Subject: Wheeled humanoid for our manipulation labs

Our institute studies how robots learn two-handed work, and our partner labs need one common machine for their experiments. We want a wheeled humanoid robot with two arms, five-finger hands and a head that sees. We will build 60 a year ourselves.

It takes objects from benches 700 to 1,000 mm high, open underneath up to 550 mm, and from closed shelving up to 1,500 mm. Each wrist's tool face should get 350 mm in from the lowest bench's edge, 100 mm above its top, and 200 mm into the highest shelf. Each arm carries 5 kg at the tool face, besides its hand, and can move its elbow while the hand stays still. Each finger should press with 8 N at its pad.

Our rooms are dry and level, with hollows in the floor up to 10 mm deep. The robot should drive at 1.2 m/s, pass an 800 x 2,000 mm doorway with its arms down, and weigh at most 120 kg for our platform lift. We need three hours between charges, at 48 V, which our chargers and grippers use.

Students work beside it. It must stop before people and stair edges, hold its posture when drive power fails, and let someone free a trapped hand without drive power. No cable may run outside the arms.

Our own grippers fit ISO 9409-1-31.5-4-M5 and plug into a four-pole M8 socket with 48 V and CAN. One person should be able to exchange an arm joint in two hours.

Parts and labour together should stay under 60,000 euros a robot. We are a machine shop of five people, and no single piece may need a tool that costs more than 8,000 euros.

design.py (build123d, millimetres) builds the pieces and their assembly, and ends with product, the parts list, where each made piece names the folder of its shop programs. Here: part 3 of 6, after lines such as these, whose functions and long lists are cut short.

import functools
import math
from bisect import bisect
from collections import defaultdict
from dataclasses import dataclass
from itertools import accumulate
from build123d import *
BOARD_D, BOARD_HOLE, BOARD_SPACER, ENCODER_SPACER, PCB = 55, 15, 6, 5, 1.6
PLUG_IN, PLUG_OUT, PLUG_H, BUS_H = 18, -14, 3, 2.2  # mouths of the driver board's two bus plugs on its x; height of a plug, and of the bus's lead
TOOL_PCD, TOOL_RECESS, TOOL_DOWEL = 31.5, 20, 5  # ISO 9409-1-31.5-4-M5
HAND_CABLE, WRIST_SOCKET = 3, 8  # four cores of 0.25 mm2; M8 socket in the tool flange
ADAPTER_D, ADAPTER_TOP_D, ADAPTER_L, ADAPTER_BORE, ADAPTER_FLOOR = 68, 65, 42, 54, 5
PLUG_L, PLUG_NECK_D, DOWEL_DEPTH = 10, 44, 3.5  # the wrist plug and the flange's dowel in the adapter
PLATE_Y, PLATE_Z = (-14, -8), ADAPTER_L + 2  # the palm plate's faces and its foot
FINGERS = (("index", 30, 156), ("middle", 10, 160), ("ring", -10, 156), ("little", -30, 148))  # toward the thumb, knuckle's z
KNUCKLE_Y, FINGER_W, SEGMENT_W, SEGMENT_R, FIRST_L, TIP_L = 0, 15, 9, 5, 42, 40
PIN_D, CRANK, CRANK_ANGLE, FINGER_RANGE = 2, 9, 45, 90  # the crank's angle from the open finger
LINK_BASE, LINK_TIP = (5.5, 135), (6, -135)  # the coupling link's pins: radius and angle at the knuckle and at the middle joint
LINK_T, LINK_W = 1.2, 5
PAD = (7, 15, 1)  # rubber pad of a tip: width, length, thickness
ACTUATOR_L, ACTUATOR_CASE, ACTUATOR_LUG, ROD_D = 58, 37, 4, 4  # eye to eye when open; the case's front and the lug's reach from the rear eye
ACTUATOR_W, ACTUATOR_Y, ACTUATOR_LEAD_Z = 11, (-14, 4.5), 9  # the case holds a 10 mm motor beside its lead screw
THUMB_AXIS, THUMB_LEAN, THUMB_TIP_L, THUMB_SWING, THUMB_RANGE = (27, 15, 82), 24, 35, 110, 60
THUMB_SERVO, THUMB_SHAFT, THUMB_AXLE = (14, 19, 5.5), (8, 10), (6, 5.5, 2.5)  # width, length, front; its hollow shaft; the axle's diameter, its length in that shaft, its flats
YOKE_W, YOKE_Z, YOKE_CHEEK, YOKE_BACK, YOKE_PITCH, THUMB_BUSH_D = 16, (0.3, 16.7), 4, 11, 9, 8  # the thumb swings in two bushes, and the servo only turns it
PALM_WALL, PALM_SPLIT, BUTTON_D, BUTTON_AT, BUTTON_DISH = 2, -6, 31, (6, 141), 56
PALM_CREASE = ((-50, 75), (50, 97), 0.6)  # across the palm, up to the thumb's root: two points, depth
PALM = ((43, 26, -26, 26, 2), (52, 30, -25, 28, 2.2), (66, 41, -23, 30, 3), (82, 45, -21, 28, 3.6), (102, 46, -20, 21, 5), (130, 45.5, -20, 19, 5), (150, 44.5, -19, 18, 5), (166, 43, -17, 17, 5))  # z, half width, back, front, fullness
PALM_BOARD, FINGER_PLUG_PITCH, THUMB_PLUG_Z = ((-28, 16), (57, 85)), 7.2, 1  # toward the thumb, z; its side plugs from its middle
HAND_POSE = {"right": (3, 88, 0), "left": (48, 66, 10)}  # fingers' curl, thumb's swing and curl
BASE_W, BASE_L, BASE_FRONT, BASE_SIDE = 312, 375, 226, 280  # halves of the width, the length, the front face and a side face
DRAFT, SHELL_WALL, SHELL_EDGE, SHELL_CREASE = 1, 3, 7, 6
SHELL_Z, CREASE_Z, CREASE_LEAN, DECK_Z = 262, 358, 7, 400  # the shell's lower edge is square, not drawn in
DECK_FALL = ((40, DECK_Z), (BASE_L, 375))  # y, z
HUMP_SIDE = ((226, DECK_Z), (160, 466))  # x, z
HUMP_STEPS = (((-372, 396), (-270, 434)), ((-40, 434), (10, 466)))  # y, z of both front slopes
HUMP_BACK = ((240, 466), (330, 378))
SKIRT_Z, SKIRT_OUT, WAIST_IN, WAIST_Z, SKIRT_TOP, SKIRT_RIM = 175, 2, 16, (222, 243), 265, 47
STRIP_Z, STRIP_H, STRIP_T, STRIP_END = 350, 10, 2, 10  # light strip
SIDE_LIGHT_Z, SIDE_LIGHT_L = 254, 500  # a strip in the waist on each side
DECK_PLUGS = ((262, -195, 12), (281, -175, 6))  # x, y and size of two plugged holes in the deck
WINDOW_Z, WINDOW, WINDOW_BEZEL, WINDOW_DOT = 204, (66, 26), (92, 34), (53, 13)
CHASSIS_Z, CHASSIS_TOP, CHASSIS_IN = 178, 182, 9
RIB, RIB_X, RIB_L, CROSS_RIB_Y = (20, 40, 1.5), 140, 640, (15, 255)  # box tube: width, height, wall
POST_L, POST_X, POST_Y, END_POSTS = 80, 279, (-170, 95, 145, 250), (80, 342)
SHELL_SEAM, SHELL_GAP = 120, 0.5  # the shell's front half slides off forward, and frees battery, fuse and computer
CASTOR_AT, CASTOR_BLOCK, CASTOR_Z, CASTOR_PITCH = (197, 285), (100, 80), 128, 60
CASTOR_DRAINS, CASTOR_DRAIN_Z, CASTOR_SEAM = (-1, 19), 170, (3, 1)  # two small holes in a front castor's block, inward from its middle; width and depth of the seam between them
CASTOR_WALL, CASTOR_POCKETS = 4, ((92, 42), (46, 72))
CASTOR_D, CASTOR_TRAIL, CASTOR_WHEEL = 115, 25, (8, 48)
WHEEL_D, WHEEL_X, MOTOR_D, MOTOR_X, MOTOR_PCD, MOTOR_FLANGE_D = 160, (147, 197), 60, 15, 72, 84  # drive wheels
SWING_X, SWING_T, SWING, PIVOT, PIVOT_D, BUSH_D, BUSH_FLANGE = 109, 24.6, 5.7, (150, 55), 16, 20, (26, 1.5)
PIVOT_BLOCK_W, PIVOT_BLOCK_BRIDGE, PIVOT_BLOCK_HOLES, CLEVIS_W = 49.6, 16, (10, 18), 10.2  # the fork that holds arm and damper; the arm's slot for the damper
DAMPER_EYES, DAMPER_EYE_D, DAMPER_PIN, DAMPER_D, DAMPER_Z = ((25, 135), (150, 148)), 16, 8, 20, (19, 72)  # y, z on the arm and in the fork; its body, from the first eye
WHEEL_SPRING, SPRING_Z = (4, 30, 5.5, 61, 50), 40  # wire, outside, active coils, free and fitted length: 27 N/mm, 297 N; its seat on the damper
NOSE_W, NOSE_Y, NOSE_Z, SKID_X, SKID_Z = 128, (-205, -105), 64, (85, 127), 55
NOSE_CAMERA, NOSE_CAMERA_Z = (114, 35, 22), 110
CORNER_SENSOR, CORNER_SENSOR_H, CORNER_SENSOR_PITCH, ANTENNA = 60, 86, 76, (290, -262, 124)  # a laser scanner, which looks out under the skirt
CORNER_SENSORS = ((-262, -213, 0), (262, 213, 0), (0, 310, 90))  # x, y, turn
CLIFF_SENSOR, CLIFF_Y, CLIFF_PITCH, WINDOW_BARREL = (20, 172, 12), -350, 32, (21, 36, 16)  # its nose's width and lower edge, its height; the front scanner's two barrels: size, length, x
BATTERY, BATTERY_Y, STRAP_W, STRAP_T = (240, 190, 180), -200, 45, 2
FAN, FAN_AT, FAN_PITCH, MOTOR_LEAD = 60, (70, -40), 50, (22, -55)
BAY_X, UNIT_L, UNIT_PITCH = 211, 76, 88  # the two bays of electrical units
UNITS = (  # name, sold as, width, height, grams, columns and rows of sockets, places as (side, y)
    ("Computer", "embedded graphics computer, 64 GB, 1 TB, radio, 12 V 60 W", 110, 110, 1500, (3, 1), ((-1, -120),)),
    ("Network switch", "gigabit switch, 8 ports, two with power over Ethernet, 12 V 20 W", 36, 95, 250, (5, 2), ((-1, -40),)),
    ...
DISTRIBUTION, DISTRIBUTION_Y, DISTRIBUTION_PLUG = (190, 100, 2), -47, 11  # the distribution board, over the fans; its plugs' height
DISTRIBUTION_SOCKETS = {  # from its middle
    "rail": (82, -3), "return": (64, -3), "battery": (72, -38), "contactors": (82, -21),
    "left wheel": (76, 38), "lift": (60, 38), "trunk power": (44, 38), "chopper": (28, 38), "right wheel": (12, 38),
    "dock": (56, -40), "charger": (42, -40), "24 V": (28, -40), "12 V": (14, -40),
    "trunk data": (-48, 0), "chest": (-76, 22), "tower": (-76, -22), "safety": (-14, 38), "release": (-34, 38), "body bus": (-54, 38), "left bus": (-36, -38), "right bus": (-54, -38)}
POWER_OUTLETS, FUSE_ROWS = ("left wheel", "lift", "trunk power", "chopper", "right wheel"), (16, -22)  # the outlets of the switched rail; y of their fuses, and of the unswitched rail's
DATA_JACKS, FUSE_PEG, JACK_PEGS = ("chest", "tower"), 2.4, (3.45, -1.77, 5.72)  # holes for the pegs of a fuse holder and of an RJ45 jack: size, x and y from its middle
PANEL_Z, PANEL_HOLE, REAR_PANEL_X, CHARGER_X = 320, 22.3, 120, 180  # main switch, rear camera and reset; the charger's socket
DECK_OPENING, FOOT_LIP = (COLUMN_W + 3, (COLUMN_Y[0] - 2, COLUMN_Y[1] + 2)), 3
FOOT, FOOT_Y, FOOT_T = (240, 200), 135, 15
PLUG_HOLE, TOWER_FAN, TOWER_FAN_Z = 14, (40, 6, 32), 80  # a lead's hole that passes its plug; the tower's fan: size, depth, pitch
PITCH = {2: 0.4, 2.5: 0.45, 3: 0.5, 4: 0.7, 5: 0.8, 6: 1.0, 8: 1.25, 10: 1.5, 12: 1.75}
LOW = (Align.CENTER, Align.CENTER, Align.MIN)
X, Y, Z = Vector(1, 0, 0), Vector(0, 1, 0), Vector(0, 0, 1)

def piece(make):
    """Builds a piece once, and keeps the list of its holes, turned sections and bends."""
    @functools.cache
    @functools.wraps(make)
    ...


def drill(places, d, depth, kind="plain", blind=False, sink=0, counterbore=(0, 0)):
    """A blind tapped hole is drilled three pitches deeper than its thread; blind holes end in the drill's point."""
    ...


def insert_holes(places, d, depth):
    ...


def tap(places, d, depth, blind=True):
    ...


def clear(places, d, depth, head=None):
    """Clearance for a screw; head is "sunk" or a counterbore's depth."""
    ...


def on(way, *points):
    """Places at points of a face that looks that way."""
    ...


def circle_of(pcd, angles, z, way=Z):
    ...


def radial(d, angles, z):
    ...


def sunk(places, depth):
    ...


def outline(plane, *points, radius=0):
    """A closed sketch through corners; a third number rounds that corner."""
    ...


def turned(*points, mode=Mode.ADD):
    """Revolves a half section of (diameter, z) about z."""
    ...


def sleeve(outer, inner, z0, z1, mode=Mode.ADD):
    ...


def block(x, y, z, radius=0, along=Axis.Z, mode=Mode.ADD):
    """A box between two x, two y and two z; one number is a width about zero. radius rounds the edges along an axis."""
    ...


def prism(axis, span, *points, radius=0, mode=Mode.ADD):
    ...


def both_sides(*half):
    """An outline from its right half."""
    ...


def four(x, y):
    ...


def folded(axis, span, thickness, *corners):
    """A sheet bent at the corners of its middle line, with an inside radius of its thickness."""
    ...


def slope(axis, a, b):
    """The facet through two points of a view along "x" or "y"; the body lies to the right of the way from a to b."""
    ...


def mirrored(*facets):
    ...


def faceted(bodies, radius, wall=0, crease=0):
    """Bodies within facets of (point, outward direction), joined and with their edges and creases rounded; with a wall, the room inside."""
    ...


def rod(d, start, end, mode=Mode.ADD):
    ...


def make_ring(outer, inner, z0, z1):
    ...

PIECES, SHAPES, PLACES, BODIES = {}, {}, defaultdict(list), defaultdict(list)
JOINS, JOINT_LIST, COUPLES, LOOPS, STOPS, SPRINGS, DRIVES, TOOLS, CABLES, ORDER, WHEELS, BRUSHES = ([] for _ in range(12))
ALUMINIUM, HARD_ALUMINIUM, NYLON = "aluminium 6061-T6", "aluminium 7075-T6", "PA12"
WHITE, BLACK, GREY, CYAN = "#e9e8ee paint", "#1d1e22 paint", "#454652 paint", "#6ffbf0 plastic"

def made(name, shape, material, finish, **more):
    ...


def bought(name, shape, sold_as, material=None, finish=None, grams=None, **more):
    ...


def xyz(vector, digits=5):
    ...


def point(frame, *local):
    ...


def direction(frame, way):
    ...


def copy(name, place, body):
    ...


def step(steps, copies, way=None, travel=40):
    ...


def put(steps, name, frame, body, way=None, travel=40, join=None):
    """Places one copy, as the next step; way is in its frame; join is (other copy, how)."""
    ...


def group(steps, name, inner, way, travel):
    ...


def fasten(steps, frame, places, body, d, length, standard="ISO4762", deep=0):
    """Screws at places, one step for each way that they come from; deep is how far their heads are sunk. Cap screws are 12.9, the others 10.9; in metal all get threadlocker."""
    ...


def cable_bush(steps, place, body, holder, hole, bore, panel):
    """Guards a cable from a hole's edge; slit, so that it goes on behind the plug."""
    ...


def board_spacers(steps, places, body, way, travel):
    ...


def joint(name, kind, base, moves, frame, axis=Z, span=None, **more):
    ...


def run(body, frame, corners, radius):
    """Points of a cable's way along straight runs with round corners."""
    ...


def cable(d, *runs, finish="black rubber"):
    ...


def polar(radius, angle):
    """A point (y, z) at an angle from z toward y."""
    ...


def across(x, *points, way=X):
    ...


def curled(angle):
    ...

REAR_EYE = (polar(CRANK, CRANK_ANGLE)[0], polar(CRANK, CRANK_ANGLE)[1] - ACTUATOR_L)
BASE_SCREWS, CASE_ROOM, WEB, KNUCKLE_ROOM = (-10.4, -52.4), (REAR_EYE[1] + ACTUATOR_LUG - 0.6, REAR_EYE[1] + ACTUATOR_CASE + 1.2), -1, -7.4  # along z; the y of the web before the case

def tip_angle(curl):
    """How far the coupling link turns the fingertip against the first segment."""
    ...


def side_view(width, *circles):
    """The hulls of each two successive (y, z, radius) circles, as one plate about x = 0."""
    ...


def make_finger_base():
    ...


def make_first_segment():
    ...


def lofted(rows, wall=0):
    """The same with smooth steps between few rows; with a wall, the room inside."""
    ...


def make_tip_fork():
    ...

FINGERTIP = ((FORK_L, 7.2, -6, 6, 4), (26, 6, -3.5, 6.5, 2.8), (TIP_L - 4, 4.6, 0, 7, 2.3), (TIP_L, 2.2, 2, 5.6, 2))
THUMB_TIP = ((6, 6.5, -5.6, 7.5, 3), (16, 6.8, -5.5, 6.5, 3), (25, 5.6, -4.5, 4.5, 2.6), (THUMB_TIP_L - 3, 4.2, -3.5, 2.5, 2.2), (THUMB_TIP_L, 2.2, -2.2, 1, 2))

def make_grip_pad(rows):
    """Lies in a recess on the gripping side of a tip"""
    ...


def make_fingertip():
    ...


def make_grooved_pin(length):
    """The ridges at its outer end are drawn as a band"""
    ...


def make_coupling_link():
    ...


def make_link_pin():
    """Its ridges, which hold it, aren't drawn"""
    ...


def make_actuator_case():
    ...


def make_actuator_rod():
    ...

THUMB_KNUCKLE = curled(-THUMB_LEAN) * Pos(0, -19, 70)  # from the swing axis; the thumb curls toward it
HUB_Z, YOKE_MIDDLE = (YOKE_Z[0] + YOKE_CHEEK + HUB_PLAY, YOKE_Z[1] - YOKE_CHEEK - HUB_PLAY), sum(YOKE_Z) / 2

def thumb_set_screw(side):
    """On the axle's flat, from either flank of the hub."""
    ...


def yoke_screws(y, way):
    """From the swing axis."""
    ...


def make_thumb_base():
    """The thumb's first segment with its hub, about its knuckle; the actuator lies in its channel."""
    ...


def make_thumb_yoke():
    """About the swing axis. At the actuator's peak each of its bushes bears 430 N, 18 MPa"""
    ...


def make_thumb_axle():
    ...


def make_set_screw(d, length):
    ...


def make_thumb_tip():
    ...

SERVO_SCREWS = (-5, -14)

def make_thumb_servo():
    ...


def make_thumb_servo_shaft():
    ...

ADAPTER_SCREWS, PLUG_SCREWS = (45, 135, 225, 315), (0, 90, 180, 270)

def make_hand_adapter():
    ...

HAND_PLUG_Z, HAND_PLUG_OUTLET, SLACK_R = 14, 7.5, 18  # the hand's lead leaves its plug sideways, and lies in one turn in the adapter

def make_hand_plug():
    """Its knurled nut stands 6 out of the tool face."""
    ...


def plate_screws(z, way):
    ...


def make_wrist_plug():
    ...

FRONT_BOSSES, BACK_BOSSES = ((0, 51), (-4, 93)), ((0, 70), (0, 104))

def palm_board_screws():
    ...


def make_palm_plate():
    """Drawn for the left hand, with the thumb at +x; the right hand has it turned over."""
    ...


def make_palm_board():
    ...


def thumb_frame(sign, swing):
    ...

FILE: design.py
@functools.cache
def palm_shell():
    """Both shells of the left hand in one, open at the wrist and stepped at the knuckles."""
    with BuildPart() as shell:
        add(lofted(PALM))
        add(lofted(((PALM[0][0] - 1, *PALM[0][1:]), *PALM[1:-1], (PALM[-1][0] + 1, *PALM[-1][1:])), PALM_WALL), mode=Mode.SUBTRACT)
        for _, x, z in FINGERS:
            block((x - 10 - 20 * (x < -20), x + 10 + 20 * (x > 20)), (-3, 40), (z - 13, 200), mode=Mode.SUBTRACT)
        extrude(outline(Plane.XZ, (-60, 132), (-28, 152, 30), (10, 164, 30), (60, 148), (60, 200), (-60, 200)), amount=40, both=True, mode=Mode.SUBTRACT)
    return shell.part


def shell_bosses(places, y0, y1):
    return [Solid.make_cylinder(4.5, abs(y1 - y0), Plane(origin=(x, y0, z), z_dir=Y * (y1 - y0))) & lofted(PALM, 1) for x, z in places]


@piece
def make_palm_front(side):
    with BuildPart() as shell:
        add(palm_shell())
        block(120, (-40, PALM_SPLIT + 0.1), (0, 200), mode=Mode.SUBTRACT)
        (x0, z0), (x1, z1), depth = PALM_CREASE
        add(Solid.extrude(outline(Plane.XZ, (x0, z0), (x1, z1), (x1, z1 + 1.5), (x0, z0 + 1.5)).face(), Y * 40) - lofted(PALM, depth), mode=Mode.SUBTRACT)
        add(shell_bosses(FRONT_BOSSES, PLATE_Y[1], 40))
        add(Pos(*THUMB_AXIS) * Solid.revolve(outline(Plane.XZ, (0, HUB_Z[0] - 1), (31, HUB_Z[0] - 1), (47, 40), (20, 40), (0, 24)).face(), 360, Axis.Z) & Solid.make_box(60, 60, 100, Plane((THUMB_AXIS[0] - 22, -2, 60))), mode=Mode.SUBTRACT)
        block((THUMB_AXIS[0] - 4, THUMB_AXIS[0] + 4), (0, 40), (THUMB_AXIS[2] + YOKE_Z[1], THUMB_AXIS[2] + 2 * YOKE_Z[1] + THUMB_AXLE[1] + 2), 1.5, Axis.Y, Mode.SUBTRACT)  # the thumb's axle goes in here, behind the thumb
        clear(on(Y, *[(x, 34, z) for x, z in FRONT_BOSSES]), 3, 34 - PLATE_Y[1], 30 - PLATE_Y[1] - 3)
        if side == "right":
            mirror(about=Plane.YZ, mode=Mode.REPLACE)
    return shell.part


BUTTON_Y = -18


@piece
def make_palm_back(side):
    x, z = BUTTON_AT
    with BuildPart() as shell:
        add(palm_shell())
        block(120, (PALM_SPLIT - 0.1, 40), (0, 200), mode=Mode.SUBTRACT)
        add(shell_bosses(BACK_BOSSES, PLATE_Y[0], -40))
        rod(BUTTON_D + 3, (x, BUTTON_Y - 0.4, z), (x, BUTTON_Y + 1, z))
        add(Solid.make_cylinder(BUTTON_DISH / 2, 2.2, Plane(origin=(x, BUTTON_Y + 1.6, z), z_dir=-Y)) & Solid.make_box(50, 30, 50, Plane((x - 25, -30, z - 45))) & lofted(PALM, 1))
        add(Solid.make_cone(BUTTON_D / 2 + 2, BUTTON_DISH / 2, 2, Plane(origin=(x, BUTTON_Y - 0.5, z), z_dir=-Y)), mode=Mode.SUBTRACT)
        rod(BUTTON_D + 0.4, (x, BUTTON_Y, z), (x, -30, z), mode=Mode.SUBTRACT)
        clear(on(-Y, *[(x, -30, z) for x, z in BACK_BOSSES]), 3, 30 + PLATE_Y[0], 27 + PLATE_Y[0])
        if side == "right":
            mirror(about=Plane.YZ, mode=Mode.REPLACE)
    return shell.part


@piece
def make_hand_button():
    with BuildPart() as button:
        turned((0, 0), (BUTTON_D, 0), (BUTTON_D, 2), (BUTTON_D - 3, 3), (0, 3))
    return button.part


def pin(steps, frame, at, length, body, holder):
    """Driven into aluminium, bonded into nylon."""
    name = bought(f"Grooved pin {PIN_D}x{length}", make_grooved_pin(length), f"grooved pin {PIN_D} x {length}, taper grooves at one end", "stainless steel", "stainless steel", length / 40)
    return put(steps, name, frame * across(-length / 2, at)[0], body, Z, 24, (holder, "glue" if PIECES[holder.rsplit("-", 1)[0]]["material"] == NYLON else "press"))


def grip_pad(steps, name, rows, frame, body, tip):
    put(steps, bought(name, make_grip_pad(rows), "self-adhesive silicone pad {} x {} x {}".format(*PAD), "silicone", "black rubber", 0.1), frame, body, Y, 5, (tip, "glue"))


def driven_segment(steps, name, knuckle, curl, base, base_body, segment, span, width):
    """A segment on its knuckle pin, with the actuator that pulls its crank. Returns the segment's copy and the place of the actuator's case."""
    rear, crank, bench = Vector(0, *REAR_EYE), Vector(0, *polar(CRANK, CRANK_ANGLE + curl)), []
    lean = curled(math.degrees(math.atan2(crank.Y - rear.Y, crank.Z - rear.Z)))
    case_at, rod_at, sold_as = knuckle * Pos(rear) * lean, knuckle * Pos(crank) * lean, "micro linear actuator 12 V 3 W, 10 mm coreless motor geared to a lead screw beside it, self-locking, 13 mm/s unloaded, 150 N at 4 mm/s, stroke 13"
    parts = [copy(bought("Finger actuator case", make_actuator_case(), sold_as, "aluminium", "black", 22), case_at, f"{name} actuator"),
             copy(bought("Finger actuator rod", make_actuator_rod(), sold_as, "stainless steel", "steel", 3), rod_at, f"{name} rod")]
    moving = put(bench, segment, knuckle * curled(curl), name)
    step(bench, parts, direction(knuckle, Y), 22)
    pin(bench, knuckle, tuple(crank)[1:], 8, name, moving)
    group(steps, f"{name} drive", bench, direction(knuckle, Y), 30)
    pin(steps, knuckle, (0, 0), width, base_body, base)
    pin(steps, knuckle, REAR_EYE, width, base_body, base)
    joint(name, "hinge", base_body, name, knuckle, -X, (-curl, span - curl))
    joint(f"{name} actuator", "hinge", base_body, f"{name} actuator", case_at, -X)
    joint(f"{name} rod", "slide", f"{name} actuator", f"{name} rod", case_at * Pos(0, 0, ACTUATOR_CASE))
    LOOPS.append({"between": [f"{name} rod", name], "at": xyz(rod_at.position, 10), "axis": direction(knuckle, X)})
    DRIVES.append({"joint": name, "by": parts, "rated": 0.95, "peak": 1.3, "speed": 90, "brake": True})
    return moving, case_at


def finger(steps, name, knuckle, curl, body):
    """One finger module, built on the bench."""
    bench = []
    base = put(bench, made("Finger base", make_finger_base(), HARD_ALUMINIUM, "black anodised aluminium"), knuckle, body)
    _, case_at = driven_segment(bench, name, knuckle, curl, base, body, made("First segment", make_first_segment(), HARD_ALUMINIUM, "black anodised aluminium"), FINGER_RANGE, 14)
    middle = knuckle * curled(curl) * Pos(0, 0, FIRST_L) * curled(tip_angle(curl))
    tip = put(bench, made("Tip fork", make_tip_fork(), HARD_ALUMINIUM, "black anodised aluminium"), middle, f"{name} tip", Z, 20)
    pin(bench, middle, (0, 0), 14, f"{name} tip", tip)
    grip_pad(bench, "Finger pad", FINGERTIP, middle, f"{name} tip", put(bench, made("Fingertip", make_fingertip(), NYLON, BLACK), middle, f"{name} tip", Z, 10, (tip, "glue")))
    ends = [frame * across(FINGER_W / 2 + 0.05, polar(*at))[0] for frame, at in ((knuckle, LINK_BASE), (middle, LINK_TIP))]
    link_at = Plane(origin=ends[0].position, x_dir=ends[1].position - ends[0].position, z_dir=direction(knuckle, X)).location
    put(bench, made("Coupling link", make_coupling_link(), "stainless steel 304", "stainless steel"), link_at, f"{name} link", Z, 10)
    for end, holder, owner in zip(ends, (base, tip), (body, f"{name} tip")):
        put(bench, bought("Link pin", make_link_pin(), "round head grooved pin ISO 8746 2 x 4", "stainless steel", "stainless steel", 0.2), end * Pos(0, 0, LINK_T + 0.05), owner, Z, 10, (holder, "press"))
    joint(f"{name} tip", "hinge", name, f"{name} tip", middle, -X)
    joint(f"{name} link", "hinge", body, f"{name} link", link_at * Pos(0, 0, LINK_T / 2), Z)
    LOOPS.append({"between": [f"{name} link", f"{name} tip"], "at": xyz((ends[1] * Pos(0, 0, LINK_T / 2)).position, 10), "axis": direction(knuckle, X)})
    group(steps, f"{name} module", bench, direction(knuckle, Y), 50)
    fasten(steps, knuckle, on(-Y, *[(0, PLATE_Y[0] - KNUCKLE_Y, z) for z in BASE_SCREWS]), body, 3, 12, "ISO7380")
    return case_at

def hand(steps, side, at, body):
    sign, (curl, swing, thumb_curl), cup, bench = 1 if side == "left" else -1, HAND_POSE[side], [], []
    put(steps, bought("Hand plug", make_hand_plug(), "M8 angled plug with knurled nut, four poles, keyed, 60 V 3 A, moulded on its lead", "pa6", "black plastic", 5, threads=[{**male_thread(WRIST_SOCKET, -4.5, 0, 1)[0], "male": False}]), at, body, Z, 10)
    adapter = put(cup, made("Hand adapter", make_hand_adapter(), ALUMINIUM, WHITE), at, body)
    put(cup, bought("Tool dowel", make_ring(TOOL_DOWEL, 0, 0, 8), f"ISO2338 {TOOL_DOWEL}x8"), at * Pos(TOOL_PCD / 2, 0, DOWEL_DEPTH - 8), body, -Z, 6, (adapter, "glue"))
    group(steps, f"{side} hand adapter", cup, direction(at, Z), 25)
    fasten(steps, at, circle_of(TOOL_PCD, ADAPTER_SCREWS, ADAPTER_FLOOR), body, 5, 10)
    turn_over = Pos() if sign > 0 else Pos(0, sum(PLATE_Y), 0) * Rot(0, 0, 180)
    put(bench, made("Palm plate", make_palm_plate(), ALUMINIUM, "aluminium"), at * turn_over, body)
    plug = put(bench, made("Wrist plug", make_wrist_plug(), ALUMINIUM, "black anodised aluminium"), at, body, -Z, 10)
    cable_bush(bench, at * on(-Z, (0, 0, ADAPTER_L - PLUG_L))[0], body, plug, PLUG_HOLE, 12, PLATE_Z - ADAPTER_L + PLUG_L)
    fasten(bench, at, plate_screws(ADAPTER_L - PLUG_L + 3.5, -Z), body, 3, 14)
    cases = [finger(bench, f"{side} {name}", at * Pos(sign * x, KNUCKLE_Y, z), curl, body) for name, x, z in FINGERS]

    name, thumb, servo_at, swung = f"{side} thumb swing", [], at * Pos(sign * THUMB_AXIS[0], *THUMB_AXIS[1:]), at * thumb_frame(sign, swing)
    sold_as, axle_at, bearing = "micro servo 12 V, coreless motor and worm gearbox, self-locking, hollow shaft 6 with a flat, 0.8 N m", swung * Rot(0, 0, 90 + 90 * sign), []
    servo = [copy(bought("Thumb servo case", make_thumb_servo(), sold_as, "aluminium", "black", 24), servo_at, body), copy(bought("Thumb servo shaft", make_thumb_servo_shaft(), sold_as, "steel", "steel", 3), axle_at, name)]
    step(bench, servo, direction(at, Y), 40)
    fasten(bench, servo_at, on(-Y, *[(0, PLATE_Y[0] - THUMB_AXIS[1], z) for z in SERVO_SCREWS]), body, 3, 10, "ISO7380")
    yoke = put(bearing, made("Thumb yoke", make_thumb_yoke(), HARD_ALUMINIUM, "black anodised aluminium"), servo_at, body)
    bush = bought("Thumb bush", make_ring(THUMB_BUSH_D + 0.04, THUMB_AXLE[0] + 0.02, 0, YOKE_CHEEK), f"wrapped plain bush with PTFE lining, {THUMB_AXLE[0]} x {THUMB_BUSH_D} x {YOKE_CHEEK}", "bronze", "bronze", 0.6)
    for z, way in ((YOKE_Z[0], -Z), (YOKE_Z[1] - YOKE_CHEEK, Z)):
        put(bearing, bush, servo_at * Pos(0, 0, z), body, way, 8, (yoke, "press"))
    group(bench, f"{side} thumb yoke", bearing, direction(at, Y), 40)
    fasten(bench, servo_at, yoke_screws(PLATE_Y[0], -Y), body, 3, 12, "ISO7380")
    base = put(thumb, made("Thumb base", make_thumb_base(), HARD_ALUMINIUM, "black anodised aluminium"), swung * THUMB_KNUCKLE, name)
    tip, thumb_case = driven_segment(thumb, f"{side} thumb", swung * THUMB_KNUCKLE, thumb_curl, base, name, made("Thumb tip", make_thumb_tip(), NYLON, BLACK), THUMB_RANGE, 14)
    grip_pad(thumb, "Thumb pad", THUMB_TIP, swung * THUMB_KNUCKLE * curled(thumb_curl), f"{side} thumb", tip)
    joint(name, "hinge", body, name, servo_at * Pos(0, 0, YOKE_MIDDLE), Z * sign, (-swing, THUMB_SWING - swing))
    DRIVES.append({"joint": name, "by": servo, "rated": 0.8, "peak": 1.2, "speed": 110, "brake": True})

    (x0, x1), (z0, z1) = PALM_BOARD
    posts = on(Y, *[(sign * x, PLATE_Y[1], z) for x, z in palm_board_screws()])
    board_spacers(bench, [at * p for p in posts], body, direction(at, Y), 30)
    board_at = at * Plane(origin=(sign * (x0 + x1) / 2, PLATE_Y[1] + BOARD_SPACER, (z0 + z1) / 2), x_dir=X, z_dir=Y).location
    put(bench, made("Palm board", make_palm_board(), "FR4", "green"), board_at, body, Z, 30)
    fasten(bench, at, sunk(posts, -BOARD_SPACER - PCB), body, 2.5, 12)
    put(bench, made(f"{side.title()} palm shell", make_palm_front(side), NYLON, WHITE), at, body, Y, 70)
    fasten(bench, at, on(Y, *[(sign * x, PLATE_Y[1] + 7, z) for x, z in FRONT_BOSSES]), body, 3, 12)
    group(bench, f"{side} thumb", thumb, direction(swung, -Y), 40)
    axle = copy(made("Thumb axle", make_thumb_axle(), "stainless steel 304", "stainless steel"), axle_at, name)
    bench.append({"put": [axle], "path": [direction(at, Z * (YOKE_Z[1] + THUMB_AXLE[1] + 0.5)), direction(at, Y * 8.5), direction(at, Z * 10), direction(at, X * 40 * sign)]})
    put(bench, bought("Set screw M3x5", make_set_screw(3, 5), "ISO4026 M3x5"), swung * thumb_set_screw(-sign), name, Z, 10)
    back = put(bench, made(f"{side.title()} back shell", make_palm_back(side), NYLON, WHITE), at, body, -Y, 30)
    fasten(bench, at, on(-Y, *[(sign * x, PLATE_Y[0] - 3, z) for x, z in BACK_BOSSES]), body, 3, 8)
    put(bench, made("Hand button", make_hand_button(), NYLON, BLACK), at * on(-Y, (sign * BUTTON_AT[0], BUTTON_Y, BUTTON_AT[1]))[0], body, Z, 10, (back, "glue"))
    group(steps, f"{side} hand", bench, direction(at, Z), 20)
    fasten(steps, at, radial(ADAPTER_TOP_D - 0.6, PLUG_SCREWS, ADAPTER_L - PLUG_L / 2 - 1), body, 3, 10, "ISO10642")

    top, middle, side_z = PLATE_Y[1] + BOARD_SPACER + PCB + PLUG_H, sign * (x0 + x1) / 2, (z0 + z1) / 2 + THUMB_PLUG_Z
    turn = [(x * SLACK_R, y * SLACK_R, HAND_PLUG_Z + rise) for x, y, rise in ((0, -1, 0), (1, -1, 0), (1, 1, 2), (-1, 1, 6), (-1, 0, 6), (0, 0, 6))]
    cable(HAND_CABLE, run(body, at, [(0, -HAND_PLUG_OUTLET, HAND_PLUG_Z), *turn, (0, 0, PLATE_Z - 7), (middle, top, PLATE_Z + 4), (middle, top, z0 + 2)], 3 * HAND_CABLE))
    over, outlet = REAR_EYE[0] + ACTUATOR_Y[1] + 3.8, [(0, ACTUATOR_Y[1] + rise, ACTUATOR_LEAD_Z) for rise in (0.4, 0)]
    for i, ((name, x, z), case_at) in enumerate(zip(FINGERS, cases)):
        plug, end = middle + sign * FINGER_PLUG_PITCH * (1.5 - i), (at.inverse() * case_at * Pos(*outlet[0])).position
        beside = [(sign * 15, top + 3, z1 + 8), (sign * 15, over, z1 + 17)] if x > 20 else [(sign * x, over, z + REAR_EYE[1] - 4)]  # the index finger's lead passes the thumb's yoke
        cable(1.2, run(body, at, [(plug, top, z1 - 3), (plug, top, z1 + 1), *beside, (end.X, over + 1.6, end.Z), end], 3.6)[:-1], run(f"{side} {name} actuator", case_at, outlet, 0)[1:])
    cable(1.2, run(body, at, [(sign * (x1 - 3), top, side_z), (sign * (x1 - 3), top + 6, side_z), (sign * (THUMB_AXIS[0] - THUMB_SERVO[0] / 2), top + 6, side_z)], 3.6))
    cable(1.2, run(body, at, [(sign * (x0 + 3), top, side_z), (sign * (x0 + 3), top + 9, side_z), (sign * 11, top + 9, z1 - 4), (sign * 14, 20, z1 + 14)], 3.6), run(f"{side} thumb actuator", thumb_case, outlet, 0)[1:])


# ---------------------------------------------------------------- base

PLATEAU_Z = HUMP_SIDE[1][1]


def octagon(inset):
    """The base's plan, from the front's right end round by the right side."""
    slant = math.atan2(BASE_L - BASE_SIDE, BASE_W - BASE_FRONT)
    front, side = BASE_FRONT - inset * math.tan(slant / 2), BASE_SIDE - inset * math.tan(math.pi / 4 - slant / 2)
    return both_sides((front, inset - BASE_L), (BASE_W - inset, -side), (BASE_W - inset, side), (front, BASE_L - inset))


def base_facets(inset, z, lean):
    plan, lean = [Vector(*p, z) for p in octagon(inset)], math.radians(lean)
    return [((a + b) / 2, (b - a).normalized().cross(Z) * math.cos(lean) + Z * math.sin(lean)) for a, b in zip(plan, plan[1:] + plan[:1])]


def on_wall(facet, z, aside=0):
    """A place on a leaning wall, at a height and aside from its middle."""
    at, out = facet
    level = Z.cross(out).normalized()
    up = out.cross(level)
    return Plane(origin=at + up * ((z - at.Z) / up.Z) + level * aside, x_dir=level, z_dir=out).location


SHELL_FACETS, SKIRT_FACETS = base_facets(0, SHELL_Z, DRAFT), base_facets(-SKIRT_OUT, SKIRT_Z, DRAFT)
BRACKET_Z, BRACKET_T = SKIRT_TOP + 22, 4
POSTS = [(side * POST_X, y) for side in (1, -1) for y in POST_Y]
SHELL_SCREWS = [on_wall(SHELL_FACETS[n], BRACKET_Z, side * y) for n, side in ((1, 1), (5, -1)) for y in POST_Y]
MAIN_SWITCH, REAR_CAMERA, RESET_BUTTON, CHARGING_SOCKET = [on_wall(SHELL_FACETS[3], PANEL_Z, x) for x in (-REAR_PANEL_X, 0, REAR_PANEL_X, CHARGER_X)]
NOSE_WALL, NOSE_CAMERA_SCREWS, NOSE_CAMERA_HOLE = 3, (-45, 45), 14
STRIP_LEAD = on_wall(SHELL_FACETS[7], STRIP_Z, -180)
SKIRT_UNITS = [on_wall(SKIRT_FACETS[n], WINDOW_Z) for n in (7, 3)]
SIDE_LIGHTS = [on_wall(base_facets(WAIST_IN, WAIST_Z[1], DRAFT)[n], SIDE_LIGHT_Z) for n in (1, 5)]
SKIRT_SCREWS = POSTS + four(*END_POSTS)


@functools.cache
def shell_body(wall=0, below=30):
    crease = base_facets((CREASE_Z - SHELL_Z) * math.tan(math.radians(DRAFT)), CREASE_Z, CREASE_LEAN)
    walls = [*SHELL_FACETS, crease[0], *crease[6:], ((0, 0, SHELL_Z - below), -Z)]
    hump = [*walls, *mirrored(slope("y", *HUMP_SIDE[::-1])), slope("x", *HUMP_BACK)]
    return faceted([[*walls, ((0, 0, DECK_Z), Z), slope("x", *DECK_FALL)], *[[*hump, slope("x", a, b), ((0, 0, b[1]), Z)] for a, b in HUMP_STEPS]], SHELL_EDGE, wall, SHELL_CREASE)


def shell_screws(way):
    return [p for p in SHELL_SCREWS if (p.position.Y - SHELL_SEAM) * way > 0]


@piece
def make_base_shell(way):
    """The front (-1) or rear (1) half."""
    with BuildPart() as shell:
        add(shell_body())
        add(shell_body(SHELL_WALL), mode=Mode.SUBTRACT)
        block(900, 900, (0, SHELL_Z), mode=Mode.SUBTRACT)
        block(2 * DECK_OPENING[0], DECK_OPENING[1], (PLATEAU_Z - 10, PLATEAU_Z + 1), 6, mode=Mode.SUBTRACT)
        block(900, (SHELL_SEAM + way * SHELL_GAP / 2, -way * 500), (0, 500), mode=Mode.SUBTRACT)
        clear(shell_screws(way), 4, SHELL_WALL)
        if way > 0:
            drill([MAIN_SWITCH, RESET_BUTTON, CHARGING_SOCKET], PANEL_HOLE, SHELL_WALL)
            drill([REAR_CAMERA], NOSE_CAMERA_HOLE, SHELL_WALL)
            clear([REAR_CAMERA * Pos(x, 0, 0) for x in NOSE_CAMERA_SCREWS], 4, SHELL_WALL)
        else:
            drill([STRIP_LEAD], 5, SHELL_WALL)
            for x, y, d in DECK_PLUGS:
                drill([Pos(x, y, DECK_Z)], d, SHELL_WALL)
    return shell.part


@functools.cache
def skirt_body(below=30):
    floor, lean = ((0, 0, SKIRT_Z - below), -Z), math.degrees(math.atan2(WAIST_IN + SKIRT_OUT - 1, WAIST_Z[1] - WAIST_Z[0]))
    return faceted([[*SKIRT_FACETS, *base_facets(WAIST_IN, WAIST_Z[1], lean), ((0, 0, WAIST_Z[1] + 10), Z), floor], [*base_facets(WAIST_IN, WAIST_Z[1], DRAFT), ((0, 0, SKIRT_TOP), Z), floor]], SHELL_EDGE - 2, crease=SHELL_CREASE)


def skirt_unit_screws(at):
    return [at * Pos(x, 0, -SHELL_WALL) * Rot(180, 0, 0) for x in (-38, 38)]


@piece
def make_skirt():
    with BuildPart() as skirt:
        add(skirt_body())
        add(skirt_body().offset_3d([], -SHELL_WALL, kind=Kind.ARC), mode=Mode.SUBTRACT)
        block(900, 900, (0, SKIRT_Z), mode=Mode.SUBTRACT)
        prism("z", (SKIRT_TOP - 10, SKIRT_TOP + 1), *octagon(SKIRT_RIM), radius=12, mode=Mode.SUBTRACT)
        clear(on(Z, *[(x, y, SKIRT_TOP) for x, y in SKIRT_SCREWS]), 4, SHELL_WALL)
        clear([at * Pos(x, 0, 0) for at in SKIRT_UNITS for x in (-38, 38)], 3, SHELL_WALL)
        drill([SKIRT_UNITS[0] * Pos(side * WINDOW_BARREL[2], 0) for side in (-1, 1)], WINDOW_BARREL[0] + 1, SHELL_WALL)
        drill(SKIRT_UNITS[1:], 12, SHELL_WALL)
        drill([SKIRT_UNITS[0] * Pos(*WINDOW_DOT), *SIDE_LIGHTS], 4, SHELL_WALL)
    return skirt.part


def castor_screws(z, way=Z):
    return on(way, *[(x, y, z) for x, y in four(CASTOR_PITCH / 2, CASTOR_PITCH / 2)])


def foot_screws(z):
    return on(Z, *[(x, FOOT_Y + y, z) for x in (-FOOT[0] / 2 + 15, FOOT[0] / 2 - 15) for y in (-85, -55, 55, 85)])


def on_chassis(points, above=0):
    return on(Z, *[(x, y, CHASSIS_TOP + above) for x, y in points])


PIVOT_SCREWS = [(side * SWING_X + x, PIVOT[0] + y) for side in (-1, 1) for x, y in four(*PIVOT_BLOCK_HOLES)]
NOSE_SCREWS = [(x, sum(NOSE_Y) / 2 + y) for x, y in four(NOSE_W - 20, 30)]
CORNER_PLACES = [Pos(x, y, 0) * Rot(0, 0, turn) for x, y, turn in CORNER_SENSORS]
CORNER_SCREWS = [point(at, 0, side * CORNER_SENSOR_PITCH / 2)[:2] for at in CORNER_PLACES for side in (-1, 1)]
CLIFF_SCREWS = [(side * CASTOR_AT[0] + x * CLIFF_PITCH / 2, y) for y in (CLIFF_Y, -CLIFF_Y) for side in (-1, 1) for x in (-1, 1)]
DISTRIBUTION_SCREWS = [(x, DISTRIBUTION_Y + y) for x, y in [*four(DISTRIBUTION[0] / 2 - 6, DISTRIBUTION[1] / 2 - 6), (0, 5)]]
STRAP_SCREWS = [(x, BATTERY_Y + y) for x, y in four(STRAP_W / 2 - 12, BATTERY[1] / 2 + 16)]
FAN_SCREWS = [(side * FAN_AT[0] + s * FAN_PITCH / 2, FAN_AT[1] + s * FAN_PITCH / 2) for side in (-1, 1) for s in (-1, 1)]
UNIT_SCREWS = [(side * BAY_X + x, y) for *_, places in UNITS for side, y in places for x in (-UNIT_PITCH / 2, UNIT_PITCH / 2)]
NOSE_LEAD, CHASSIS_T = (0, -62), CHASSIS_TOP - CHASSIS_Z
CHASSIS_LEADS = (((-MOTOR_LEAD[0], MOTOR_LEAD[1]), 16, 7.2), (MOTOR_LEAD, 16, 7.2), (NOSE_LEAD, 10, 4.2))  # place, hole, bore of its bush


@piece
def make_chassis_plate():
    through = (CHASSIS_Z, CHASSIS_TOP)
    with BuildPart() as plate:
        prism("z", through, *octagon(CHASSIS_IN), radius=10)
        for x, y in ((190, (-286, -203)), (180, (-187, -118)), (66, (-30, -4)), (170, (48, 228)), (130, (-352, -333))):
            block(x, y, through, 8, mode=Mode.SUBTRACT)
        for side in (-1, 1):
            for (near, far), y in (((176, 246), (-165, 165)), ((264, 293), (-155, 80)), ((32, 78), (-106, -80)), ((94, 168), (-354, -331)), ((32, 122), (-319, -298)), ((52, 122), (274, 326)), ((94, 168), (335, 354))):
                block((side * near, side * far), y, through, 8, mode=Mode.SUBTRACT)
            for x, y in (((176, 220), (178, 232)), ((176, 246), (-178, -232)), ((264, 293), (-185, -236))):  # beside a corner sensor, and in the corner without one
                block((side * x[0], side * x[1]), (side * y[0], side * y[1]), through, 8, mode=Mode.SUBTRACT)
            for way in (-1, 1):
                block((side * CASTOR_AT[0] - CLIFF_SENSOR[0] / 2 - 0.5, side * CASTOR_AT[0] + CLIFF_SENSOR[0] / 2 + 0.5), (way * BASE_L, way * (-CLIFF_Y - CLIFF_SENSOR[0] / 2 - 0.5)), through, 2, mode=Mode.SUBTRACT)
            for y in (-20, -10, 0, 10, 20):  # the fans' outlets
                block((side * FAN_AT[0] - 24 + abs(y) / 2, side * FAN_AT[0] + 24 - abs(y) / 2), (FAN_AT[1] + y - 3, FAN_AT[1] + y + 3), through, 2.5, mode=Mode.SUBTRACT)
        for x, y, _ in CORNER_SENSORS:
            block(*[(at - CORNER_SENSOR / 2 - 0.5, at + CORNER_SENSOR / 2 + 0.5) for at in (x, y)], through, 8, mode=Mode.SUBTRACT)
        for at, hole, _ in CHASSIS_LEADS:
            drill(on_chassis([at]), hole, CHASSIS_T)
        drill(on_chassis(four(*CASTOR_AT)), 50, CHASSIS_T)
        clear([Pos(x, y, 0) * p for x, y in four(*CASTOR_AT) for p in castor_screws(CHASSIS_TOP)], 8, CHASSIS_T)
        clear(on_chassis([ANTENNA[:2]]), 6, CHASSIS_T)
        clear(on_chassis(PIVOT_SCREWS + NOSE_SCREWS), 5, CHASSIS_T, "sunk")
        clear(foot_screws(CHASSIS_TOP), 8, CHASSIS_T)
        tap(on_chassis(SKIRT_SCREWS + STRAP_SCREWS + UNIT_SCREWS + FAN_SCREWS + CORNER_SCREWS + CLIFF_SCREWS + DISTRIBUTION_SCREWS), 4, CHASSIS_T, blind=False)
    return plate.part


@piece
def make_chassis_rib(length):
    """Box tube along y, vented for welding"""
    width, height, wall = RIB
    with BuildPart() as rib:
        block(width, length, height, 2 * wall, Axis.Y)
        block(width - 2 * wall, length, height - 2 * wall, wall, Axis.Y, Mode.SUBTRACT)
        drill(on(Z, (0, 0, height / 2)), 4, wall)
    return rib.part


def castor_seam(way):
    """Two corners of the seam in a block's front (-1) or back (1)."""
    x, (width, depth) = sum(CASTOR_DRAINS) / 2, CASTOR_SEAM
    return (x - width / 2, way * (CASTOR_BLOCK[1] / 2 - depth), CASTOR_Z - width), (x + width / 2, way * CASTOR_BLOCK[1] / 2, CHASSIS_Z + width)


@piece
def make_castor_block():
    """The left ones are the same piece turned round. Its pockets leave a pillar round each screw"""
    with BuildPart() as spacer:
        block(*CASTOR_BLOCK, (CASTOR_Z, CHASSIS_Z))
        for size in CASTOR_POCKETS:
            block(*size, (CASTOR_Z + CASTOR_WALL, CHASSIS_Z), 6.5, mode=Mode.SUBTRACT)
        clear(castor_screws(CHASSIS_Z), 8, CHASSIS_Z - CASTOR_Z)
        drill([p for way in (-1, 1) for p in on(Y * way, *[(x, way * CASTOR_BLOCK[1] / 2, CASTOR_DRAIN_Z) for x in CASTOR_DRAINS])], 5, 2 * CASTOR_WALL)
        for way in (-1, 1):
            block(*zip(*castor_seam(way)), mode=Mode.SUBTRACT)
    return spacer.part


@piece
def make_castor_plate():
    with BuildPart() as plate:
        block(80, 80, (CASTOR_Z - 9, CASTOR_Z), 8)
        drill(on(-Z, (0, 0, CASTOR_Z - 9)), 40.1, 7, "flat", blind=True)
        tap(castor_screws(CASTOR_Z), 8, 9, blind=False)
    return plate.part


@piece
def make_castor_fork():
    with BuildPart() as fork:
        turned((0, CASTOR_Z - 12), (56, CASTOR_Z - 12), (56, CASTOR_Z - 9.1), (40, CASTOR_Z - 9.1), (40, CASTOR_Z - 2.1), (0, CASTOR_Z - 2.1))
        side_view(2 * CASTOR_WHEEL[0] - 1, (0, CASTOR_Z - 33, 23), (CASTOR_TRAIL, CASTOR_D / 2, 44))
        drill(across(CASTOR_WHEEL[0] - 0.5, (CASTOR_TRAIL, CASTOR_D / 2)), 15.1, 2 * CASTOR_WHEEL[0] - 1)
    return fork.part


@piece
def make_castor_wheels():
    """Both wheels on their axle, along z; the outer one has a hub cap."""
    inner, outer, r = *CASTOR_WHEEL, CASTOR_D / 2
    with BuildPart() as wheels:
        revolve(outline(Plane.XZ, (0, -outer + 3), (r - 16, -outer + 3), (r - 14, -outer), (r, -outer, 9), (r, -inner, 3), (7.5, -inner), (7.5, inner), (r, inner, 3), (r, outer, 5), (r - 14, outer), (r - 15, outer + 12, 5), (0, outer + 12)), Axis.Z)
    return wheels.part


SWING_OUT = SWING_X + SWING_T / 2


@piece
def make_wheel_motor():
    """Motor, brake, encoder and gearbox, along z from the base's middle"""
    with BuildPart() as motor:
        turned((0, MOTOR_X), (MOTOR_D - 6, MOTOR_X), (MOTOR_D - 2, MOTOR_X + 2), (MOTOR_D - 2, SWING_OUT - 10), (MOTOR_D - 0.04, SWING_OUT - 9), (MOTOR_D - 0.04, SWING_OUT), (MOTOR_FLANGE_D, SWING_OUT), (MOTOR_FLANGE_D, SWING_OUT + 6),
               (MOTOR_D, SWING_OUT + 6), (40, WHEEL_X[0] - 1), (40, WHEEL_X[1] - 10), (0, WHEEL_X[1] - 10))
        tap(circle_of(MOTOR_PCD, 6, SWING_OUT, -Z), 5, 6, blind=False)
    return motor.part


@piece
def make_drive_wheel():
    (inner, outer), r = WHEEL_X, WHEEL_D / 2
    with BuildPart() as wheel:
        revolve(outline(Plane.XZ, (20.05, inner), (32, inner), (34, inner + 12), (r - 20, inner + 12), (r - 18, inner), (r, inner, 6), (r, outer, 6), (r - 18, outer), (r - 20, outer - 12), (34, outer - 12), (30, outer - 2), (0, outer - 2),
                        (0, outer - 9.9), (20.05, outer - 9.9)), Axis.Z)
    return wheel.part


def motor_screws(x, way):
    return across(x, *[(y, WHEEL_D / 2 + z) for y, z in [polar(MOTOR_PCD / 2, 60 * i) for i in range(6)]], way=way)


def damper_length(angle):
    """From eye to eye, with the swing arm turned down by an angle."""
    return ((Pos(0, *PIVOT) * Rot(angle, 0, 0) * Pos(0, DAMPER_EYES[0][0] - PIVOT[0], DAMPER_EYES[0][1] - PIVOT[1])).position - Vector(0, *DAMPER_EYES[1])).length


DAMPER_L, DAMPER_BORE = damper_length(0), (15, DAMPER_Z[0] + 6, DAMPER_Z[1] - 6)
PIVOT_SLOT, CLEVIS_Z = SWING_T + 2 * BUSH_FLANGE[1] + 0.2, DAMPER_EYES[0][1] - DAMPER_EYE_D / 2 - 2.5
SHOULDER_SCREWS = {8: (6, 11, 13, 5.5, (10, 5.2, 7), (12, 6.4, 1.6)), 16: (12, 18, 24, 11, (18, 10.8, 14.4), (24, 13, 2.5))}  # thread, its length, head, its height; lock nut; washer


@piece
def make_swing_arm():
    """About its middle plane, so that it serves both sides"""
    axle, boss, (eye_y, eye_z), hub = WHEEL_D / 2, MOTOR_FLANGE_D / 2 + 1, DAMPER_EYES[0], BUSH_D / 2 + 7
    with BuildPart() as swing:
        prism("x", (-SWING_T / 2, SWING_T / 2), (-boss, axle - boss, boss - 1), (PIVOT[0] + hub, PIVOT[1] - hub, hub - 1), (PIVOT[0] + hub, PIVOT[1] + hub, hub - 1), (boss + 4, axle, 12),
              (eye_y + 11, eye_z + 11, 11), (eye_y - 11, eye_z + 11, 11), (-boss, axle + 28, 40))
        block(CLEVIS_W, 200, (CLEVIS_Z, CHASSIS_Z), mode=Mode.SUBTRACT)
        drill(across(SWING_T / 2, (0, axle)), MOTOR_D, SWING_T, "reamed")
        drill(across(SWING_T / 2, PIVOT), BUSH_D, SWING_T, "reamed")
        drill(across(SWING_T / 2, DAMPER_EYES[0]), DAMPER_PIN, SWING_T, "reamed")
        clear(motor_screws(SWING_T / 2, X), 5, SWING_T)
    return swing.part


@piece
def make_pivot_block():
    """A fork, about the swing arm's middle plane and its pivot's y"""
    half, hub, bridge = PIVOT_BLOCK_W / 2, PIVOT_D / 2 + 7, CHASSIS_Z - PIVOT_BLOCK_BRIDGE
    with BuildPart() as fork:
        prism("x", (-half, half), *both_sides((hub, PIVOT[1] - hub, hub - 1), (hub, bridge - 25, 20), (PIVOT_BLOCK_HOLES[1] + 7, bridge), (PIVOT_BLOCK_HOLES[1] + 7, CHASSIS_Z)))
        block(PIVOT_SLOT, 100, (0, bridge), 6.5, Axis.Y, Mode.SUBTRACT)
        drill(across(half, (0, PIVOT[1])), PIVOT_D, PIVOT_BLOCK_W, "reamed")
        drill(across(half, (DAMPER_EYES[1][0] - PIVOT[0], DAMPER_EYES[1][1])), DAMPER_PIN, PIVOT_BLOCK_W, "reamed")
        tap(on_chassis(four(*PIVOT_BLOCK_HOLES), -CHASSIS_T), 5, PIVOT_BLOCK_BRIDGE + 5, blind=False)
    return fork.part


@piece
def make_pivot_bush():
    """From the arm's face."""
    with BuildPart() as bush:
        turned((PIVOT_D + 0.02, -12), (BUSH_D + 0.05, -12), (BUSH_D + 0.05, 0), (BUSH_FLANGE[0], 0), BUSH_FLANGE, (PIVOT_D + 0.02, BUSH_FLANGE[1]))
    return bush.part


@piece
def make_pivot_screw(d, length):
    """ISO 7379, from under its head."""
    thread, thread_l, head, height, _, _ = SHOULDER_SCREWS[d]
    with BuildPart() as screw:
        turned((0, -length - thread_l), (thread, -length - thread_l), (thread, -length), (d - 0.03, -length), (d - 0.03, 0), (head, 0), (head, height), (0, height))
        with BuildSketch(Plane.XY.offset(height)):
            RegularPolygon(d / 4, 6, major_radius=False)
        extrude(amount=-height / 2, mode=Mode.SUBTRACT)
    return screw.part


@piece
def make_nylon_nut(d, flats, hexagon, height):
    with BuildPart() as nut:
        add(make_nut(d, flats, hexagon))
        turned((d, hexagon), (0.94 * flats, hexagon), (0.8 * flats, height), (d, height))
    return nut.part


def damper_eye(z, width):
    rod(DAMPER_EYE_D, (-width / 2, 0, z), (width / 2, 0, z))
    drill(across(width / 2, (0, z)), DAMPER_PIN + 0.02, width)


@piece
def make_damper_case():
    """Along z from its eye on the swing arm."""
    (foot, mouth), (bore, floor, roof) = DAMPER_Z, DAMPER_BORE
    with BuildPart() as case:
        turned((0, 5), (9, 5), (9, foot), (DAMPER_D, foot), (DAMPER_D, mouth), (8.06, mouth), (8.06, roof), (bore + 0.06, roof), (bore + 0.06, floor), (0, floor))
        damper_eye(0, CLEVIS_W - 0.2)
    return case.part


@piece
def make_damper_rod():
    """Its piston ends the wheel's way down, and its collar the way up."""
    piston, collar, seat, seat_d = DAMPER_BORE[2] + DAMPER_L - damper_length(SWING), DAMPER_Z[1] + DAMPER_L - damper_length(-SWING), SPRING_Z + WHEEL_SPRING[4], WHEEL_SPRING[1] + 2
    with BuildPart() as plunger:
        turned((0, piston - 8), (DAMPER_BORE[0], piston - 8), (DAMPER_BORE[0], piston), (8, piston), (8, collar), (DAMPER_D, collar), (DAMPER_D, seat), (seat_d, seat), (seat_d, seat + 3), (12, seat + 5), (12, DAMPER_L - 5), (0, DAMPER_L - 5))
        damper_eye(DAMPER_L, PIVOT_SLOT - 0.2)
    return plunger.part


@piece
def make_wheel_spring():
    wire, outside, _, _, fitted = WHEEL_SPRING
    with BuildPart() as spring:
        sleeve(outside, outside - 2 * wire, 0, fitted)
    return spring.part


@piece
def make_standoff(d, flats, length, stud):
    with BuildPart() as standoff:
        with BuildSketch():
            RegularPolygon(flats / 2, 6, major_radius=False)
        extrude(amount=length)
        rod(d, (0, 0, -stud), (0, 0, 0))
        drill(on(Z, (0, 0, length)), d, min(length - 1.5, 14), "tapped")
    return standoff.part


def male_thread(d, z0, z1, pitch=None):
    return [{"male": True, "d": d, "pitch": pitch or PITCH[d], "from": [0, 0, z0], "to": [0, 0, z1]}]


def standoffs(steps, places, body, d, flats, length, stud, grams):
    name = bought(f"Standoff M{d}x{length}", make_standoff(d, flats, length, stud), f"male-female hexagon standoff M{d} x {length} + {stud}, steel", "steel", "zinc steel", grams, threads=male_thread(d, 0, -stud))
    for way in {tuple(direction(p, Z)): 0 for p in places}:
        step(steps, [copy(name, p, body) for p in places if tuple(direction(p, Z)) == way], way, stud + 10)


@piece
def make_shell_bracket():
    """From its post's middle; its upright leans with the shell"""
    face = SHELL_SCREWS[0] * Pos(0, 0, -SHELL_WALL - BRACKET_T / 2)
    x, z, lean = face.position.X - POST_X, face.position.Z - SKIRT_TOP, math.tan(math.radians(DRAFT))
    with BuildPart() as bracket:
        folded("y", (-12, 12), BRACKET_T, (-10, BRACKET_T / 2), (x + (z - BRACKET_T / 2) * lean, BRACKET_T / 2), (x - 10 * lean, z + 10))
        clear(on(Z, (0, 0, BRACKET_T)), 4, BRACKET_T)
        tap([Plane(origin=(x, 0, z), z_dir=direction(face, Z)).location * Pos(0, 0, BRACKET_T / 2)], 4, BRACKET_T, blind=False)
    return bracket.part

@piece
def make_nose():
    """The ribbed housing between the front castors."""
    (front, back), (near, far) = NOSE_Y, SKID_X
    with BuildPart() as nose:
        prism("x", (-NOSE_W, NOSE_W), (back, CHASSIS_Z), (front, CHASSIS_Z), (front, NOSE_Z, 24), (back, NOSE_Z))
        for side in (-1, 1):
            for x, width, proud in ((near, 6, NOSE_Z - SKID_Z), (far - 6, 6, NOSE_Z - SKID_Z), (near + 6, far - near - 12, 3)):
                prism("x", sorted((side * x, side * (x + width))), (back, CHASSIS_Z), (front - proud, CHASSIS_Z), (front - proud, NOSE_Z - proud, 24 + proud), (back, NOSE_Z - proud))
            for x in (28, 72):
                prism("z", (NOSE_CAMERA_Z + NOSE_CAMERA[1] / 2 + 1, CHASSIS_Z), (side * x - 13, front), (side * x - 7, front - 10), (side * x + 7, front - 10), (side * x + 13, front))
        prism("x", (NOSE_WALL - NOSE_W, NOSE_W - NOSE_WALL), (back, CHASSIS_Z), (front + NOSE_WALL, CHASSIS_Z), (front + NOSE_WALL, NOSE_Z + NOSE_WALL, 24 - NOSE_WALL), (back, NOSE_Z + NOSE_WALL), mode=Mode.SUBTRACT)
        for x, y in NOSE_SCREWS:
            block((x - math.copysign(7, x), math.copysign(NOSE_W - 1, x)), (y - 7, y + 7), (CHASSIS_Z - 18, CHASSIS_Z))
        insert_holes(on_chassis(NOSE_SCREWS, -CHASSIS_T), 5, 10)
        clear(on(-Y, *[(x, front, NOSE_CAMERA_Z) for x in NOSE_CAMERA_SCREWS]), 4, NOSE_WALL)
        drill(on(-Y, (0, front, NOSE_CAMERA_Z)), NOSE_CAMERA_HOLE, NOSE_WALL)
    return nose.part


def lens(x, y, z, d):
    """A lens in its ring, on a face that looks along z."""
    with Locations((x, y, z)):
        Cylinder(d / 2, 3, mode=Mode.SUBTRACT)
        Cylinder(d / 2 - 1.5, 1.2, align=LOW)
    add(Solid.make_cylinder(d / 2 - 1.5, 2, Plane((x, y, z - 2))))


@piece
def make_nose_camera():
    width, height, depth = NOSE_CAMERA
    with BuildPart() as camera:
        block(width, height, (0, depth), 6)
        for x, y, d in ((-38, 3, 24), (0, 0, 27), (45, -7, 11), (28, 10, 6), (35, 6, 6)):
            lens(x, y, depth, d)
        tap(on(-Z, *[(x, 0, 0) for x in NOSE_CAMERA_SCREWS]), 4, 8)
    return camera.part


@piece
def make_corner_sensor():
    """It hangs through the chassis by two ears, with its optics below."""
    with BuildPart() as sensor:
        block(CORNER_SENSOR, CORNER_SENSOR, (CASTOR_Z, CASTOR_Z + CORNER_SENSOR_H), 8)
        block(16, CORNER_SENSOR_PITCH + 12, (CHASSIS_TOP, CHASSIS_TOP + 4), 4)
        clear(on_chassis([(0, side * CORNER_SENSOR_PITCH / 2) for side in (-1, 1)], 4), 4, 4)
    return sensor.part


@piece
def make_cliff_sensor():
    """Its nose looks 10 degrees down under the skirt, at the floor 1.07 m before a castor"""
    nose, low, height = CLIFF_SENSOR
    with BuildPart() as sensor:
        block(CLIFF_PITCH + 12, nose + 2, (CHASSIS_TOP, CHASSIS_TOP + height), 3)
        block(nose, nose, (low, CHASSIS_TOP), 2)
        drill(on(-Y, *[(x, -nose / 2, low + 3) for x in (-4, 4)]), 4, 0.5, "flat", blind=True)
        clear(on_chassis([(side * CLIFF_PITCH / 2, 0) for side in (-1, 1)], height), 4, height)
    return sensor.part


@piece
def make_antenna():
    with BuildPart() as antenna:
        turned((0, ANTENNA[2]), (4, ANTENNA[2]), (4, CHASSIS_Z - 8), (10, CHASSIS_Z - 4), (10, CHASSIS_Z), (6, CHASSIS_Z), (6, CHASSIS_TOP + 8), (0, CHASSIS_TOP + 8))
    return antenna.part


@piece
def make_nut(d, flats, height):
    with BuildPart() as nut:
        with BuildSketch():
            RegularPolygon(flats / 2, 6, major_radius=False)
            Circle(d / 2, mode=Mode.SUBTRACT)
        extrude(amount=height)
    return nut.part


@piece
def make_skirt_unit(contacts):
    """The front window with its scanner, or the charging contacts behind."""
    with BuildPart() as unit:
        block(*WINDOW_BEZEL, (0, 5), 2)
        if contacts:
            for x in (-16, 16):
                block((x - 12, x + 12), 20, (5, 7), 2)
        else:
            block(WINDOW[0] + 6, WINDOW[1] + 4, (5, 8), 11)
            block(*WINDOW, (6.5, 8), 9, mode=Mode.SUBTRACT)
            for x in (-WINDOW_BARREL[2], WINDOW_BARREL[2]):
                rod(WINDOW_BARREL[0], (x, 0, 0), (x, 0, -WINDOW_BARREL[1]))
        drill(on(-Z, (-38, 0, 0), (38, 0, 0)), 3, 4, "tapped")
    return unit.part


@piece
def make_light_strip():
    """Follows the front and both front corners."""
    with BuildPart() as strip:
        add(faceted([[*base_facets(-STRIP_T, SHELL_Z, DRAFT), ((0, 0, SHELL_Z), -Z), ((0, 0, DECK_Z), Z)]], SHELL_EDGE + STRIP_T))
        block(2 * (BASE_W - STRIP_END), (-500, 0), (STRIP_Z - STRIP_H / 2, STRIP_Z + STRIP_H / 2), mode=Mode.INTERSECT)
        block(900, (-BASE_SIDE - STRIP_END, 0), (0, 500), mode=Mode.SUBTRACT)
        add(faceted([[*SHELL_FACETS, ((0, 0, SHELL_Z), -Z), ((0, 0, DECK_Z), Z)]], SHELL_EDGE), mode=Mode.SUBTRACT)
    return strip.part


@piece
def make_side_light():
    with BuildPart() as strip:
        block(SIDE_LIGHT_L, STRIP_H, (0, STRIP_T))
    return strip.part


@piece
def make_deck_plug(d):
    with BuildPart() as plug:
        turned((0, -SHELL_WALL), (d + 0.4, -SHELL_WALL), (d + 0.4, 0), (d + 3, 0), (d + 2, 1), (0, 1))
    return plug.part


@piece
def make_battery():
    with BuildPart() as battery:
        block(*BATTERY[:2], (0, BATTERY[2]), 10)
        block((BATTERY[0] / 2 - 50, BATTERY[0] / 2 - 14), 24, (BATTERY[2] - 16, BATTERY[2]), 3, mode=Mode.SUBTRACT)
    return battery.part


@piece
def make_strap_pad():
    """Squeezed from 3 to 2 on the battery, it takes up the tolerances of case and bends"""
    with BuildPart() as pad:
        block(STRAP_W, 150, (BATTERY[2] - 1, BATTERY[2] + 2))
    return pad.part


@piece
def make_battery_strap():
    y, top, low = BATTERY[1] / 2 + STRAP_T / 2 + 0.2, BATTERY[2] + 2 + STRAP_T / 2, STRAP_T / 2
    with BuildPart() as strap:
        folded("x", (-STRAP_W / 2, STRAP_W / 2), STRAP_T, (-y - 25, low), (-y - 3, low), (-y - 3, top), (y + 3, top), (y + 3, low), (y + 25, low))
        clear(on(Z, *[(x, y - BATTERY_Y, STRAP_T) for x, y in STRAP_SCREWS]), 4, STRAP_T)
    return strap.part


def unit_sockets(width, columns, rows):
    """Their middles, row by row, and the size of one."""
    pitch = min((UNIT_L - 6) / columns, 24), min((width - 4) / rows, 20)
    return [(pitch[0] * (c - (columns - 1) / 2), pitch[1] * (r - (rows - 1) / 2)) for r in range(rows) for c in range(columns)], [min(p - 1, 15) for p in pitch]


@piece
def make_unit(width, height, sockets):
    """An electrical unit on its foot, with cooling ribs and a socket on top for each lead."""
    middles, size = unit_sockets(width, *sockets)
    with BuildPart() as unit:
        block(UNIT_L - 2, width, (0, height), 2)
        block(UNIT_PITCH + 12, min(width, 40) - 4, (0, 3))
        for x in range(-24, 25, 12):
            block((x - 3, x + 3), (width / 2 - 2.5, width / 2), (10, height - 10), mode=Mode.SUBTRACT)
        with Locations([(x, y, height) for x, y in middles]):
            Box(*size, 4, align=LOW)
        clear(on(Z, (-UNIT_PITCH / 2, 0, 3), (UNIT_PITCH / 2, 0, 3)), 4, 3)
    return unit.part


@piece
def make_distribution_board():
    length, width, thickness = DISTRIBUTION
    with BuildPart() as board:
        block(length, width, (0, thickness), 3)
        drill(on(Z, *[(x, y - DISTRIBUTION_Y, thickness) for x, y in DISTRIBUTION_SCREWS]), 4.3, thickness)
        with BuildSketch():
            with Locations(*[(DISTRIBUTION_SOCKETS[name][0], FUSE_ROWS[0]) for name in POWER_OUTLETS]):
                Circle(FUSE_PEG / 2)
            with Locations(*[DISTRIBUTION_SOCKETS[name] for name in DATA_JACKS]), Locations(*[(JACK_PEGS[1], side * JACK_PEGS[2]) for side in (-1, 1)]):
                Circle(JACK_PEGS[0] / 2)
        extrude(amount=thickness, mode=Mode.SUBTRACT)
    return board.part


@piece
def make_fan(size, depth, pitch, thread=0):
    with BuildPart() as fan:
        block(size, size, (0, depth), 4)
        sleeve(size - 3, size / 2, 0, depth, Mode.SUBTRACT)
        with PolarLocations(0.37 * size, 7):
            with Locations((0, 0, depth / 2)):
                Box(0.27 * size, 0.8 * depth, 1.2, rotation=(40, 0, 0))
        corners = on(Z, *[(x, y, depth) for x, y in four(pitch / 2, pitch / 2)])
        if thread:
            tap(corners, thread, depth, blind=False)
        else:
            clear(corners, 4, depth)
    return fan.part


@piece
def make_panel_head(kind):
    head = {"stop": [(29.5, 11), (18, 11), (18, 20), (40, 20), (40, 30), (34, 37), (20, 39), (0, 39)], "switch": [(29.5, 8), (24, 8), (22, 24), (0, 24)], "button": [(29.5, 10), (23, 10), (23, 9), (0, 9)],
            "socket": [(29.5, 4), (26, 4), (26, 12), (0, 12)]}[kind]
    with BuildPart() as button:
        turned((0, -13), (22, -13), (22, 0), (29.5, 0), *head)
    return button.part
